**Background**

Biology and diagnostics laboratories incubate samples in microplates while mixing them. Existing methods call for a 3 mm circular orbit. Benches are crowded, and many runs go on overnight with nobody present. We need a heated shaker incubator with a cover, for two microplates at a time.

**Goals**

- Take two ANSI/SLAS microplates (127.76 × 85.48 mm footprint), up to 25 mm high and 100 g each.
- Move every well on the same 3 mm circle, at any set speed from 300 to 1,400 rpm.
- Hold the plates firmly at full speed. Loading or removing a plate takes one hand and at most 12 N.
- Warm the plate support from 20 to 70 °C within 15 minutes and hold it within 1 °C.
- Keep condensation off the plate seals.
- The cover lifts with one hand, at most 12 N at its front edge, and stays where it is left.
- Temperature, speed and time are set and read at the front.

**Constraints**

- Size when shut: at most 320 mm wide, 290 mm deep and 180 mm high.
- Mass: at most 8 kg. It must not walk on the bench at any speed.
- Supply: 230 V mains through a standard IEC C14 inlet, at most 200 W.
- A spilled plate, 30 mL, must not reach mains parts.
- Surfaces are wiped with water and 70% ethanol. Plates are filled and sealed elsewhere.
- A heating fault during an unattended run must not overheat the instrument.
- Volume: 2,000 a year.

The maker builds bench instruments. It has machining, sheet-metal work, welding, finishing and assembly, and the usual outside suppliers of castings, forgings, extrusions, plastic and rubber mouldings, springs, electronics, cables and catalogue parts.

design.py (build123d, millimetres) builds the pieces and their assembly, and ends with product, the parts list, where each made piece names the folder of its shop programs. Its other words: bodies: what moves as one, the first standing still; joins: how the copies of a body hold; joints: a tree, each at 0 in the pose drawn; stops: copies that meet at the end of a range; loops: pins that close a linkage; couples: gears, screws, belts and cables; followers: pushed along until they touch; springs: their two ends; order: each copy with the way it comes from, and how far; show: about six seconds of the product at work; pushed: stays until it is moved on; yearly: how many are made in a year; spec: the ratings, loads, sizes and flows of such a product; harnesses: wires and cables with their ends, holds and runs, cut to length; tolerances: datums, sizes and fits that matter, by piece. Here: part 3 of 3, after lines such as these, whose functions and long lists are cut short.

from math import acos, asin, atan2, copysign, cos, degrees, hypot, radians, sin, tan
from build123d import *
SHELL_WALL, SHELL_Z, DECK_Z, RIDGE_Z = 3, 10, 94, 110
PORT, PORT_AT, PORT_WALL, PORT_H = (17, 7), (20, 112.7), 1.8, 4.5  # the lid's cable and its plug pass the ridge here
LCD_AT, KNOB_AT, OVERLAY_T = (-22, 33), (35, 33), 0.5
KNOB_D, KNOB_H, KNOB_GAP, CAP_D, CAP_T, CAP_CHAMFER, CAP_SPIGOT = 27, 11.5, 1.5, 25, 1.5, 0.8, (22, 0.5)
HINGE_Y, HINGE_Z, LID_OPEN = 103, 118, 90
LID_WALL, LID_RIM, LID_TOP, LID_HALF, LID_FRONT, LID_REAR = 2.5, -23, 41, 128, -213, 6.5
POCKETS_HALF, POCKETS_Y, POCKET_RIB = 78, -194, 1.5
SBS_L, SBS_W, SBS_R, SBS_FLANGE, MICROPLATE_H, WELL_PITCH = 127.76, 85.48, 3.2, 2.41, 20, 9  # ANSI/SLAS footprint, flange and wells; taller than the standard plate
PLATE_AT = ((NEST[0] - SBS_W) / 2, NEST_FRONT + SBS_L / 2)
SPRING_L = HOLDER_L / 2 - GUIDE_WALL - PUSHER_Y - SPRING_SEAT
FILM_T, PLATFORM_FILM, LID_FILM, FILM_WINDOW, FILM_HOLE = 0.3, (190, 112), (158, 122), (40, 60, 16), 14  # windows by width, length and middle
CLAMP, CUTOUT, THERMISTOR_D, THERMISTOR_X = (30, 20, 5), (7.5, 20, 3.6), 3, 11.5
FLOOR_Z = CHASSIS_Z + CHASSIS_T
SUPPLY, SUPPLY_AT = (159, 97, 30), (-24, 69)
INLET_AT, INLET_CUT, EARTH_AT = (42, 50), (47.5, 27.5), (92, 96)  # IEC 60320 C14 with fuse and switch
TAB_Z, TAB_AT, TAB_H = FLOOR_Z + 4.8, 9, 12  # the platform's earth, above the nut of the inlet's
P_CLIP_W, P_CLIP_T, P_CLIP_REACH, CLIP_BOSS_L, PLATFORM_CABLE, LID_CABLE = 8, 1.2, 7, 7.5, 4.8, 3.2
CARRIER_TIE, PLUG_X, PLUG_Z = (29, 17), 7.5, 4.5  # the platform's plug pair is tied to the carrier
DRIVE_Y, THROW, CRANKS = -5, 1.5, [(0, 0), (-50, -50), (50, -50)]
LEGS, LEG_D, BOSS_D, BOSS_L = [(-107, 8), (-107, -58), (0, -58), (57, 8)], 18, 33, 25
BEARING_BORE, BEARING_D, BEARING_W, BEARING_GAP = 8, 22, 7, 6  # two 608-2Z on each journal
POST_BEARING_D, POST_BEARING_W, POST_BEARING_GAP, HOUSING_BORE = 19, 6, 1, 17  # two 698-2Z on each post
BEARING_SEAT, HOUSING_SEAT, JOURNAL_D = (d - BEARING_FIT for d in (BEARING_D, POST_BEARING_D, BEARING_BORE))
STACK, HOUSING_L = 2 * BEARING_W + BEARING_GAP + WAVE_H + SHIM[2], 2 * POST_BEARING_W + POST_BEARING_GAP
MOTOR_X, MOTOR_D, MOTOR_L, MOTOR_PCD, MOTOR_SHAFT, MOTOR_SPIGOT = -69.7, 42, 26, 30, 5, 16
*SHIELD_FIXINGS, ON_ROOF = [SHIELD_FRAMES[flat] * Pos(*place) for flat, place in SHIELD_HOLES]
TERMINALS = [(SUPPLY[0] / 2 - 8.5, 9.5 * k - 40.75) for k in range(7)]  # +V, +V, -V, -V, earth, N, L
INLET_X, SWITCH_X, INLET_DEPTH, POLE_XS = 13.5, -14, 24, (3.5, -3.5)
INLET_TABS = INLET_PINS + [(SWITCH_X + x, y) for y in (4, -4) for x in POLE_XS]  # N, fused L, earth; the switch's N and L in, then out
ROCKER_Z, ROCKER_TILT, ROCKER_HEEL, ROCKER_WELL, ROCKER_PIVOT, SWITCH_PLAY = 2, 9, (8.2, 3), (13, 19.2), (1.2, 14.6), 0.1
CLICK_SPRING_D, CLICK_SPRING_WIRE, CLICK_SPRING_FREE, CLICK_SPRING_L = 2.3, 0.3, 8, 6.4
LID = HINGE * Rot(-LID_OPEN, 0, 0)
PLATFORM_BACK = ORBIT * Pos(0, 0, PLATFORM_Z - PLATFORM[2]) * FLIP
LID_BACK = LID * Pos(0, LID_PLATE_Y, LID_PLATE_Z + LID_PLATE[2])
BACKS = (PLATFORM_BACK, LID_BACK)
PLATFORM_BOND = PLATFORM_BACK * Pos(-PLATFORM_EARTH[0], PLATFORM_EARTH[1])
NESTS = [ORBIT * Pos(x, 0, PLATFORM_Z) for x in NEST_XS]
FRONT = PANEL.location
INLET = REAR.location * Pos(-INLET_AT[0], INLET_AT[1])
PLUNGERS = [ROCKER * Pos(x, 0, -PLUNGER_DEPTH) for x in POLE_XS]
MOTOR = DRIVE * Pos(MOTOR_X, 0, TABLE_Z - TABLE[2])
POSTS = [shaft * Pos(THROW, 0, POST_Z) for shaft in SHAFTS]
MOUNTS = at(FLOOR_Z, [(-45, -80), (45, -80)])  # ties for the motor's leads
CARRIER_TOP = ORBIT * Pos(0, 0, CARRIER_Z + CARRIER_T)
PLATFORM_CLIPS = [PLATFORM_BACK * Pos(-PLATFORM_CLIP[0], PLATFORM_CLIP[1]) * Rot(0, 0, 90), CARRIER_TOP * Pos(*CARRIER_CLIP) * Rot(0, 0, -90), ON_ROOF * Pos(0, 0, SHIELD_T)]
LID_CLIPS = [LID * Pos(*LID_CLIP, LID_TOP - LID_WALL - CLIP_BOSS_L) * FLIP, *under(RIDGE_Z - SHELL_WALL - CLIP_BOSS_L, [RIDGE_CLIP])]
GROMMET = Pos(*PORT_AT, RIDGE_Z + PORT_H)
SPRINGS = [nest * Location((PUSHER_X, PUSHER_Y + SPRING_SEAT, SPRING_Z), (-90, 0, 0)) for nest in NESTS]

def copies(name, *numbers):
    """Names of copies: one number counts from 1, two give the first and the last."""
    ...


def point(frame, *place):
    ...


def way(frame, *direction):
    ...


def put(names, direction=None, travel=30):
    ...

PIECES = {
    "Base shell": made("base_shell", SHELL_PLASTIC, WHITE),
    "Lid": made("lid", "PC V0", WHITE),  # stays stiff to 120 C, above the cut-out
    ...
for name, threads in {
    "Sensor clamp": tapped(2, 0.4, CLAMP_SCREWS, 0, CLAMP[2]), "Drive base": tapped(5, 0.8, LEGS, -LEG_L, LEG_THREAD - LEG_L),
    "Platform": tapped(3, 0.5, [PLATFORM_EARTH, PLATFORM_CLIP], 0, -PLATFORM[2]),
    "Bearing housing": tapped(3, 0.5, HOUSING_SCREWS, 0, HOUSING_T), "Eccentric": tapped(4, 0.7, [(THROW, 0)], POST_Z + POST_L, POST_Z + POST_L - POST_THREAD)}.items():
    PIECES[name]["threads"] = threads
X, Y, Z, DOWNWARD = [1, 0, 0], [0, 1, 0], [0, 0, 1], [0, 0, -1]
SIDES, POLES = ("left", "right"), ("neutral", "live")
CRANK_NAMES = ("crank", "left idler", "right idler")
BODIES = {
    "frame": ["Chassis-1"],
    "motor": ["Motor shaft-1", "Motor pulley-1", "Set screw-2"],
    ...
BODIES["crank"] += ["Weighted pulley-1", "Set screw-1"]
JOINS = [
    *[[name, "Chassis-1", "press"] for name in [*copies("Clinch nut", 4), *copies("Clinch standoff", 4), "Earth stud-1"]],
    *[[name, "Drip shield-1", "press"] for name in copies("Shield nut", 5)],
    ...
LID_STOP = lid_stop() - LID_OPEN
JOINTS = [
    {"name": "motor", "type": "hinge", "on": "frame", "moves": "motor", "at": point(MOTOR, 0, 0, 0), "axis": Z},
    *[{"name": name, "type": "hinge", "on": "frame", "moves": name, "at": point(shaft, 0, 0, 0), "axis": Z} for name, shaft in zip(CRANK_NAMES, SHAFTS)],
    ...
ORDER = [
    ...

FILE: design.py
    put(copies("Bottom screw", 4), DOWNWARD), put("Power supply-1", [0, -1, 0], 260), put(copies("Supply screw", 4), DOWNWARD),
    put(["Mains inlet-1", *BODIES["rocker"], *copies("Rocker plunger", 2), *copies("Contact blade", 2)], way(INLET, 0, 0, 1), 50),
    *[put(f"Earth {name}", Z) for name in ("washer-1", "nut-1", "tab-1", "washer-2", "nut-2")],
    put(["Control board-1", *copies("Tie mount", 2)], Z), put(copies("Board screw", 4), Z),
    put("@shield", way(INLET, *Y), 90), put(copies("Shield screw", 2), DOWNWARD), put(copies("Shield screw", 3, 4), way(INLET, *Z)),
    put("@drive", Z, 90), put(copies("Leg screw", 4), DOWNWARD), put(copies("Platform cable clip", 2, 3), Z), put("Carrier clip screw-1", Z), put("Clip screw-2", way(ON_ROOF, *Z)),
    put("@top", Z, 120), put(copies("Bottom screw", 5, 8), DOWNWARD),
    put(copies("Pillar", 4), Z), put("@platform", Z, 45), put(copies("Platform screw", 4), Z, 40), put(copies("Microplate", 2), Z),
]


def socket(ref, board="Control board-1", **more):
    return {"board": board, "ref": ref, **more}


def terminals(on, by, frame, places, out, **more):
    """Wire ends on a unit, numbered from 1; places and out are in the unit's frame."""
    middle = [sum(v) / len(places) for v in zip(*places)]
    pins = {"pins": {str(k): point(frame, *p) for k, p in enumerate(places, 1)}} if len(places) > 1 else {}
    return {"on": on, "by": by, "at": point(frame, *middle), "out": way(frame, *out), **pins, **more}


def inlet_tabs(*numbers):
    return terminals("Mains inlet-1", "spade 4.8", INLET, [(*INLET_TABS[k], -INLET_DEPTH - 6) for k in numbers], DOWNWARD)


def supply_screws(*numbers):
    return terminals("Power supply-1", "fork", Pos(*SUPPLY_AT, FLOOR_Z), [(*TERMINALS[k], 17) for k in numbers], X, row=Z)


def tie(k):
    return {"tie": f"Tie mount-{k}", "at": point(MOUNTS[k - 1], 0, 0, 5.6), "along": X}


def clipped(copy, frame, cable):
    return {"by": copy, "at": point(frame, 0, P_CLIP_REACH, cable / 2 + P_CLIP_T), "along": way(frame, *X)}


def inline(mate, side):
    """One half of the platform's plug pair; it lies on the carrier, and is reached through the deck's well."""
    return {"on": "Carrier-1", "by": "Micro-Fit 2x3", "at": point(CARRIER_TOP, PLUG_X, CARRIER_TIE[1], PLUG_Z), "out": [side, 0, 0], "row": Y, "mates": mate}


def heated(k, heater, net, size, amps):
    """Ends and wires of a heated plate: its cut-out lies in series with the heater."""
    ends = {name: terminals(copy, by, BACKS[k - 1], [(x + s * half, CLAMP[1] / 2, 1.6) for s in (-1, 1)], Y) for name, copy, by, x, half in (
        ("heater", heater, "solder", 1 - FILM_WINDOW[0] / 2, 1.5), ("cut-out", f"Thermal cut-out-{k}", "lead", 0, 1.5), ("sensor", f"Thermistor-{k}", "lead", THERMISTOR_X, 0.6))}
    return ends, [[f"+24V_{net}", "plug.1", "cut-out.1", f"{size} red silicone", amps], [net, "plug.2", "heater.1", f"{size} black silicone", amps],
                  [f"NTC{k}", "plug.3", "sensor.1", f"{size} white PTFE", 0.001], ["GND", "plug.4", "sensor.2", f"{size} white PTFE", 0.001],
                  [f"{net}_SAFE", "cut-out.2", "heater.2", f"{size} red silicone", amps]]


PANEL_NETS = ["GND", "+5V", "ENC_A", "ENC_B", "PUSH", "SCL", "SDA"]
EARTH_WIRE = "0.75 mm2 green-yellow silicone"
PLATFORM_ENDS, PLATFORM_WIRES = heated(1, "Platform heater-1", "HEAT1", "AWG22", 3)
LID_ENDS, LID_WIRES = heated(2, "Lid heater-1", "HEAT2", "AWG24", 1.7)
HARNESSES = [
    *[{"name": f"{net} link", "after": "Earth nut-1", "ends": {"inlet": inlet_tabs(k), "switch": inlet_tabs(k + 3)},
       "runs": [["inlet", 52, point(INLET, 2.5, 12 * k - 6, -60), "switch"]], "wires": [[net, "inlet.1", "switch.1", f"0.75 mm2 {colour}", 1.2]]}
      for k, (net, colour) in enumerate([("N", "blue"), ("L", "brown")])],
    {"name": "Mains", "after": "Earth nut-1", "ends": {"switch": inlet_tabs(6, 5), "supply": supply_screws(6, 5)},
     "runs": [{"via": ["switch", 85, [71, 60, 56], [84, 70, 40], "supply"], "cover": "sleeve"}],
     "wires": [["L_SWITCHED", "switch.1", "supply.1", "0.75 mm2 brown", 1.2], ["N_SWITCHED", "switch.2", "supply.2", "0.75 mm2 blue", 1.2]]},
    {"name": "Earth", "after": "Earth washer-1",
     "ends": {"inlet": inlet_tabs(2), "stud": terminals("Earth stud-1", "ring M4", Pos(*EARTH_AT, FLOOR_Z), [(0, 0, 0.8)], (0, -1, 0), row=Z), "supply": supply_screws(4)},
     "runs": [["inlet", 145, [42, 54, 64], [85, 54, 56], [100, 62, 24], "stud"], ["stud", 55, [82, 67, 21], "supply"]],
     "wires": [["PE", "inlet.1", "stud.1", "0.75 mm2 green-yellow"], ["PE", "stud.1", "supply.1", "0.75 mm2 green-yellow"]]},
    {"name": "Supply", "after": "Board screw-1", "ends": {"supply": supply_screws(1, 2), "board": socket("J1")},
     "runs": [["supply", 75, [76, 40, 37], [86, 28, 54], "board"]],
     "wires": [["+24V", "supply.1", "board.1", "AWG18 red", 5.4], ["GND", "supply.2", "board.2", "AWG18 black", 5.4]]},
    {"name": "Motor", "after": "Leg screw-1",
     "ends": {"motor": terminals("Motor-1", "lead", MOTOR, [(1.3 * k - 1.95, -MOTOR_D / 2, -20) for k in range(4)], (0, -1, 0)), "board": socket("J4")},
     "holds": {"left": tie(1), "right": tie(2)},
     "runs": [["motor", 80, [-73, -60, 19], "left", 92, "right", 80, [68, -80, 30], [80, -76, 46], "board"]],
     "wires": [[net, f"motor.{k}", f"board.{k}", f"AWG26 {colour}", amps] for k, (net, colour, amps) in enumerate(
         [("+24V_AUX", "red", 0.65), ("GND", "black", 0.65), ("SPEED", "blue", 0.01), ("TACHO", "yellow", 0.01)], 1)]},
    {"name": "Panel", "after": "Panel screw-1", "ends": {"board": socket("J5"), "display": socket("J1", "Display board-1")},
     "runs": [["display", 200, [48, -86, 40], [66, -104, 26], [100, -110, 28], [112, -98, 58], [110, -80, 64], "board"]],  # with a service loop
     "wires": [[net, f"board.{k}", f"display.{k}", "AWG26 " + ("black" if k == 1 else "grey"), 0.03] for k, net in enumerate(PANEL_NETS, 1)]},
    {"name": "Platform", "after": "Platform earth washer-1", "holds": {"plate": clipped("Platform cable clip-1", PLATFORM_CLIPS[0], PLATFORM_CABLE)},
     "ends": {**PLATFORM_ENDS, "plug": inline("Orbit.plug", -1), "bond": terminals("Platform earth screw-1", "ring M3", PLATFORM_BOND, [(0, 0, 0.4)], (0.3, -1, 0), row=DOWNWARD)},
     "runs": [["heater", 24, "plate"], ["cut-out", 28, "plate"], ["sensor", 39, "plate"], ["bond", 44, point(PLATFORM_BACK, 0, 17, 7), "plate"],
              {"via": ["plate", 86, point(CARRIER_TOP, 2, 50, 13), point(CARRIER_TOP, -17, 40, 8), point(CARRIER_TOP, -16, 22, 5), "plug"], "cover": "sleeve"}],
     "wires": [*PLATFORM_WIRES, ["PE", "plug.5", "bond.1", EARTH_WIRE]]},
    {"name": "Orbit", "after": "Leg screw-1",
     "ends": {"plug": inline("Platform.plug", 1), "board": socket("J2"), "earth": terminals("Earth tab-1", "spade 4.8", Pos(*EARTH_AT, TAB_Z), [(TAB_AT, 0, TAB_H - 2)], Z)},
     "holds": {"tie": {"tie": "Carrier-1", "at": point(CARRIER_TOP, *CARRIER_TIE, 3), "along": X},
               **{name: clipped(f"Platform cable clip-{k + 1}", PLATFORM_CLIPS[k], PLATFORM_CABLE) for k, name in enumerate(("carrier", "roof"), 1)}},
     "runs": [["plug", 14, "tie", 29, "carrier"], {"via": ["carrier", 78, [52, 66, 84], "roof"], "cover": "sleeve"},
              {"via": ["roof", 115, [108, 62, 78], [111, 30, 66], "board"], "cover": "sleeve"},  # past the roof's cut edge
              {"via": ["roof", 62, [103, 88, 72], "earth"], "cover": "sleeve"}],
     "wires": [*[[net, f"board.{k}", f"plug.{k}", wire.replace("PTFE", "silicone"), amps] for k, (net, _, _, wire, amps) in enumerate(PLATFORM_WIRES[:4], 1)],
               ["PE", "earth.1", "plug.5", EARTH_WIRE]]},
    {"name": "Lid", "after": "Lid foam-1", "ends": {**LID_ENDS, "plug": socket("J3")},
     "holds": {"join": {"at": point(LID_BACK, -6, 38, 4), "along": way(LID, *Y)}, "port": {"by": "Grommet-1", "at": point(GROMMET, 0, 0, -(PORT_H + SHELL_WALL) / 2), "along": Z},
               **{name: clipped(f"Lid cable clip-{k + 1}", LID_CLIPS[k], LID_CABLE) for k, name in enumerate(("lid", "ridge"))}},
     "runs": [["heater", 32, "join"], ["cut-out", 30, "join"], ["sensor", 35, "join"],
              {"via": ["join", 86, point(LID, -22, -42, 34), point(LID, -43, -26, 34), "lid", 77, point(LID, 8, -12, 20), "port", 76, [34, 110, 88], "ridge",
                       230, [106, 98, 86], [119, 60, 66], [121, 10, 84], [112, -30, 76], [116, -14, 54], "plug"], "cover": "sleeve"}],  # long enough to lay the shell beside the chassis
     "wires": LID_WIRES},
]


def act(name, joint, grip, place, by, curve, source="worked"):
    return {"act": name, "joint": joint, "from": curve[0][0], "to": curve[-1][0], "grip": grip, "at": place, "hold": "Chassis-1", "by": by, "curve": curve, "source": source}


TYPICAL = "typical of such a unit"
LID_HOOK = point(LID, (POCKETS_HALF - POCKET_RIB / 2) / 3, LID_FRONT + 2, LID_RIM)  # where the rim overhangs the panel
LID_PUSH = point(LID, 0, LID_FRONT + 23, LID_TOP - 0.1)
PLATE_GRIP = point(NESTS[0], PLATE_AT[0] - SBS_W / 2 + 2, PLATE_AT[1], MICROPLATE_H - 4)
HINGES = [[f"Hinge fixed leaf-{k}", f"Hinge moving leaf-{k}"] for k in (1, 2)]
CLAMPING = ["Clamp spring-1", ["Pusher-1", "Microplate-1"], ["Plate holder-1", "Microplate-1"]]
CLICKING = [*copies("Rocker spring", 2), *[[f"Rocker plunger-{k}", f"Contact blade-{k}"] for k in (1, 2)]]
ACTS = [
    act("switch on", "switch", "Mains rocker-1", point(INLET, SWITCH_X, 7, 6), CLICKING, [[0, 3.2], [4, 3.3], [7, 3.1], [11, -0.9], [17.5, -1.3], [18, 2]]),
    act("open lid", "lid", "Lid-1", LID_HOOK, [*HINGES, "friction of the bought hinges"], [[-LID_OPEN, 7.6], [-60, 6.9], [-30, 5.5], [0, 4]]),
    act("plate in nest", "left plate", "Microplate-1", PLATE_GRIP, CLAMPING, [[14, -0.6], [4.5, -0.6], [4.2, 5.4], [0.9, 8.8], [0.7, 3.6], [0, 3.6]]),
    act("close lid", "lid", "Lid-1", LID_PUSH, [*HINGES, "friction of the bought hinges"], [[0, 5.9], [-30, 4.1], [-60, 2.8], [-LID_OPEN, 1.9]]),
    act("knob detent", "knob.turn", "Knob-1", point(FRONT, KNOB_AT[0] + KNOB_D / 2, KNOB_AT[1], 7), ["detent of the bought encoder"], [[0, 0], [4.5, 10], [9, 2], [13.5, -5], [18, 0]], TYPICAL),
    act("key press", "knob.slide", "Knob cap-1", point(FRONT, *KNOB_AT, KNOB_GAP + KNOB_H + 2), ["dome of the bought encoder"], [[0, 0], [0.3, 5], [0.4, 2.5], [0.5, 5]], TYPICAL),
    act("plate out of nest", "left plate", "Microplate-1", PLATE_GRIP, CLAMPING, [[0, 4.8], [0.7, 4.8], [0.9, 2], [4.2, 1.4], [4.5, 0.6], [14, 0.6]]),
]

product = {
    "name": "Heated two-plate microplate shaker",
    "yearly": 2000,
    "pieces": PIECES,
    "bodies": BODIES,
    "joins": JOINS,
    "joints": JOINTS,
    "stops": [{"joint": "lid", "at": -LID_OPEN, "between": ["Bumper-1", "Base shell-1"]},  # it lands on both bumpers
              {"joint": "lid", "at": LID_STOP, "between": ["Lid-1", "Base shell-1"]},
              *[{"joint": "switch", "at": end, "between": ["Mains rocker-1", "Mains inlet-1"]} for end in (0, 2 * ROCKER_TILT)]],
    "loops": [{"between": ["platform", name], "at": point(post, 0, 0, 0), "axis": Z} for name, post in zip(CRANK_NAMES[1:], POSTS[1:])],
    "couples": [{"follows": "crank", "drive": "motor", "between": ["Weighted pulley-1", "Motor pulley-1"], "belt": "Belt-1"}],
    "followers": [*[{"joint": f"{side} pusher", "between": [f"Pusher-{k}", f"Microplate-{k}"], "toward": -1} for k, side in enumerate(SIDES, 1)],
                  *[{"joint": f"{pole} blade", "between": [f"Contact blade-{k}", "Mains rocker-1"], "pushed": True} for k, pole in enumerate(POLES, 1)],
                  *[{"joint": f"{pole} plunger", "between": [f"Rocker plunger-{k}", f"Contact blade-{k}"], "toward": -1} for k, pole in enumerate(POLES, 1)]],
    "springs": [*[{"copy": f"Clamp spring-{k}", "from": ["platform", point(spring, 0, 0, SPRING_L)], "to": [f"{side} pusher", point(spring, 0, 0, 0)]}
                  for k, (side, spring) in enumerate(zip(SIDES, SPRINGS), 1)],
                *[{"copy": f"Rocker spring-{k}", "from": ["rocker", point(plunger, 0, 0, CLICK_SPRING_L)], "to": [f"{pole} plunger", point(plunger, 0, 0, 0)]}
                  for k, (pole, plunger) in enumerate(zip(POLES, PLUNGERS), 1)]],
    "harnesses": HARNESSES,
    "order": ORDER,
    "tolerances": {"Bearing housing": {"features": [{"at": [0, 0, z], "d": HOUSING_SEAT, "size": "JS7"} for z in (POST_BEARING_W / 2, HOUSING_L - POST_BEARING_W / 2)]},
                   "Drive base": {"features": [{"at": [x, y, -z], "d": BEARING_SEAT, "size": "JS7"} for x, y in CRANKS for z in (BEARING_W / 2, BOSS_L - BEARING_W)]}},
    "spec": {"size": [280, None, None], "grams": 6300, "volts": 230, "watts": 150, "rpm": 1600, "range_c": [5, 80], "hot": {"Platform heater-1": 85, "Lid heater-1": 85},  # 5 C is a cold room: it only heats
             "mates": [["Platform-1", "SBS nest"], ["Microplate-1", "SBS plate"], ["Microplate-1", "wells 96"]], "wetted": copies("Microplate", 2), "meets": ["water", "ethanol"],
             "loads": [{"on": "Platform-1", "newtons": 40, "way": X}, {"on": "Platform-1", "newtons": 50, "way": DOWNWARD}], "acts": ACTS},
    "show": [{"move": {"knob.turn": 120}, "seconds": 0.8}, {"move": {"motor": 5400}, "seconds": 2.5, "steady": True}, {"move": {"lid": -LID_OPEN}, "seconds": 1.4},
             {"move": {"lid": 0}, "seconds": 1.4}],
}
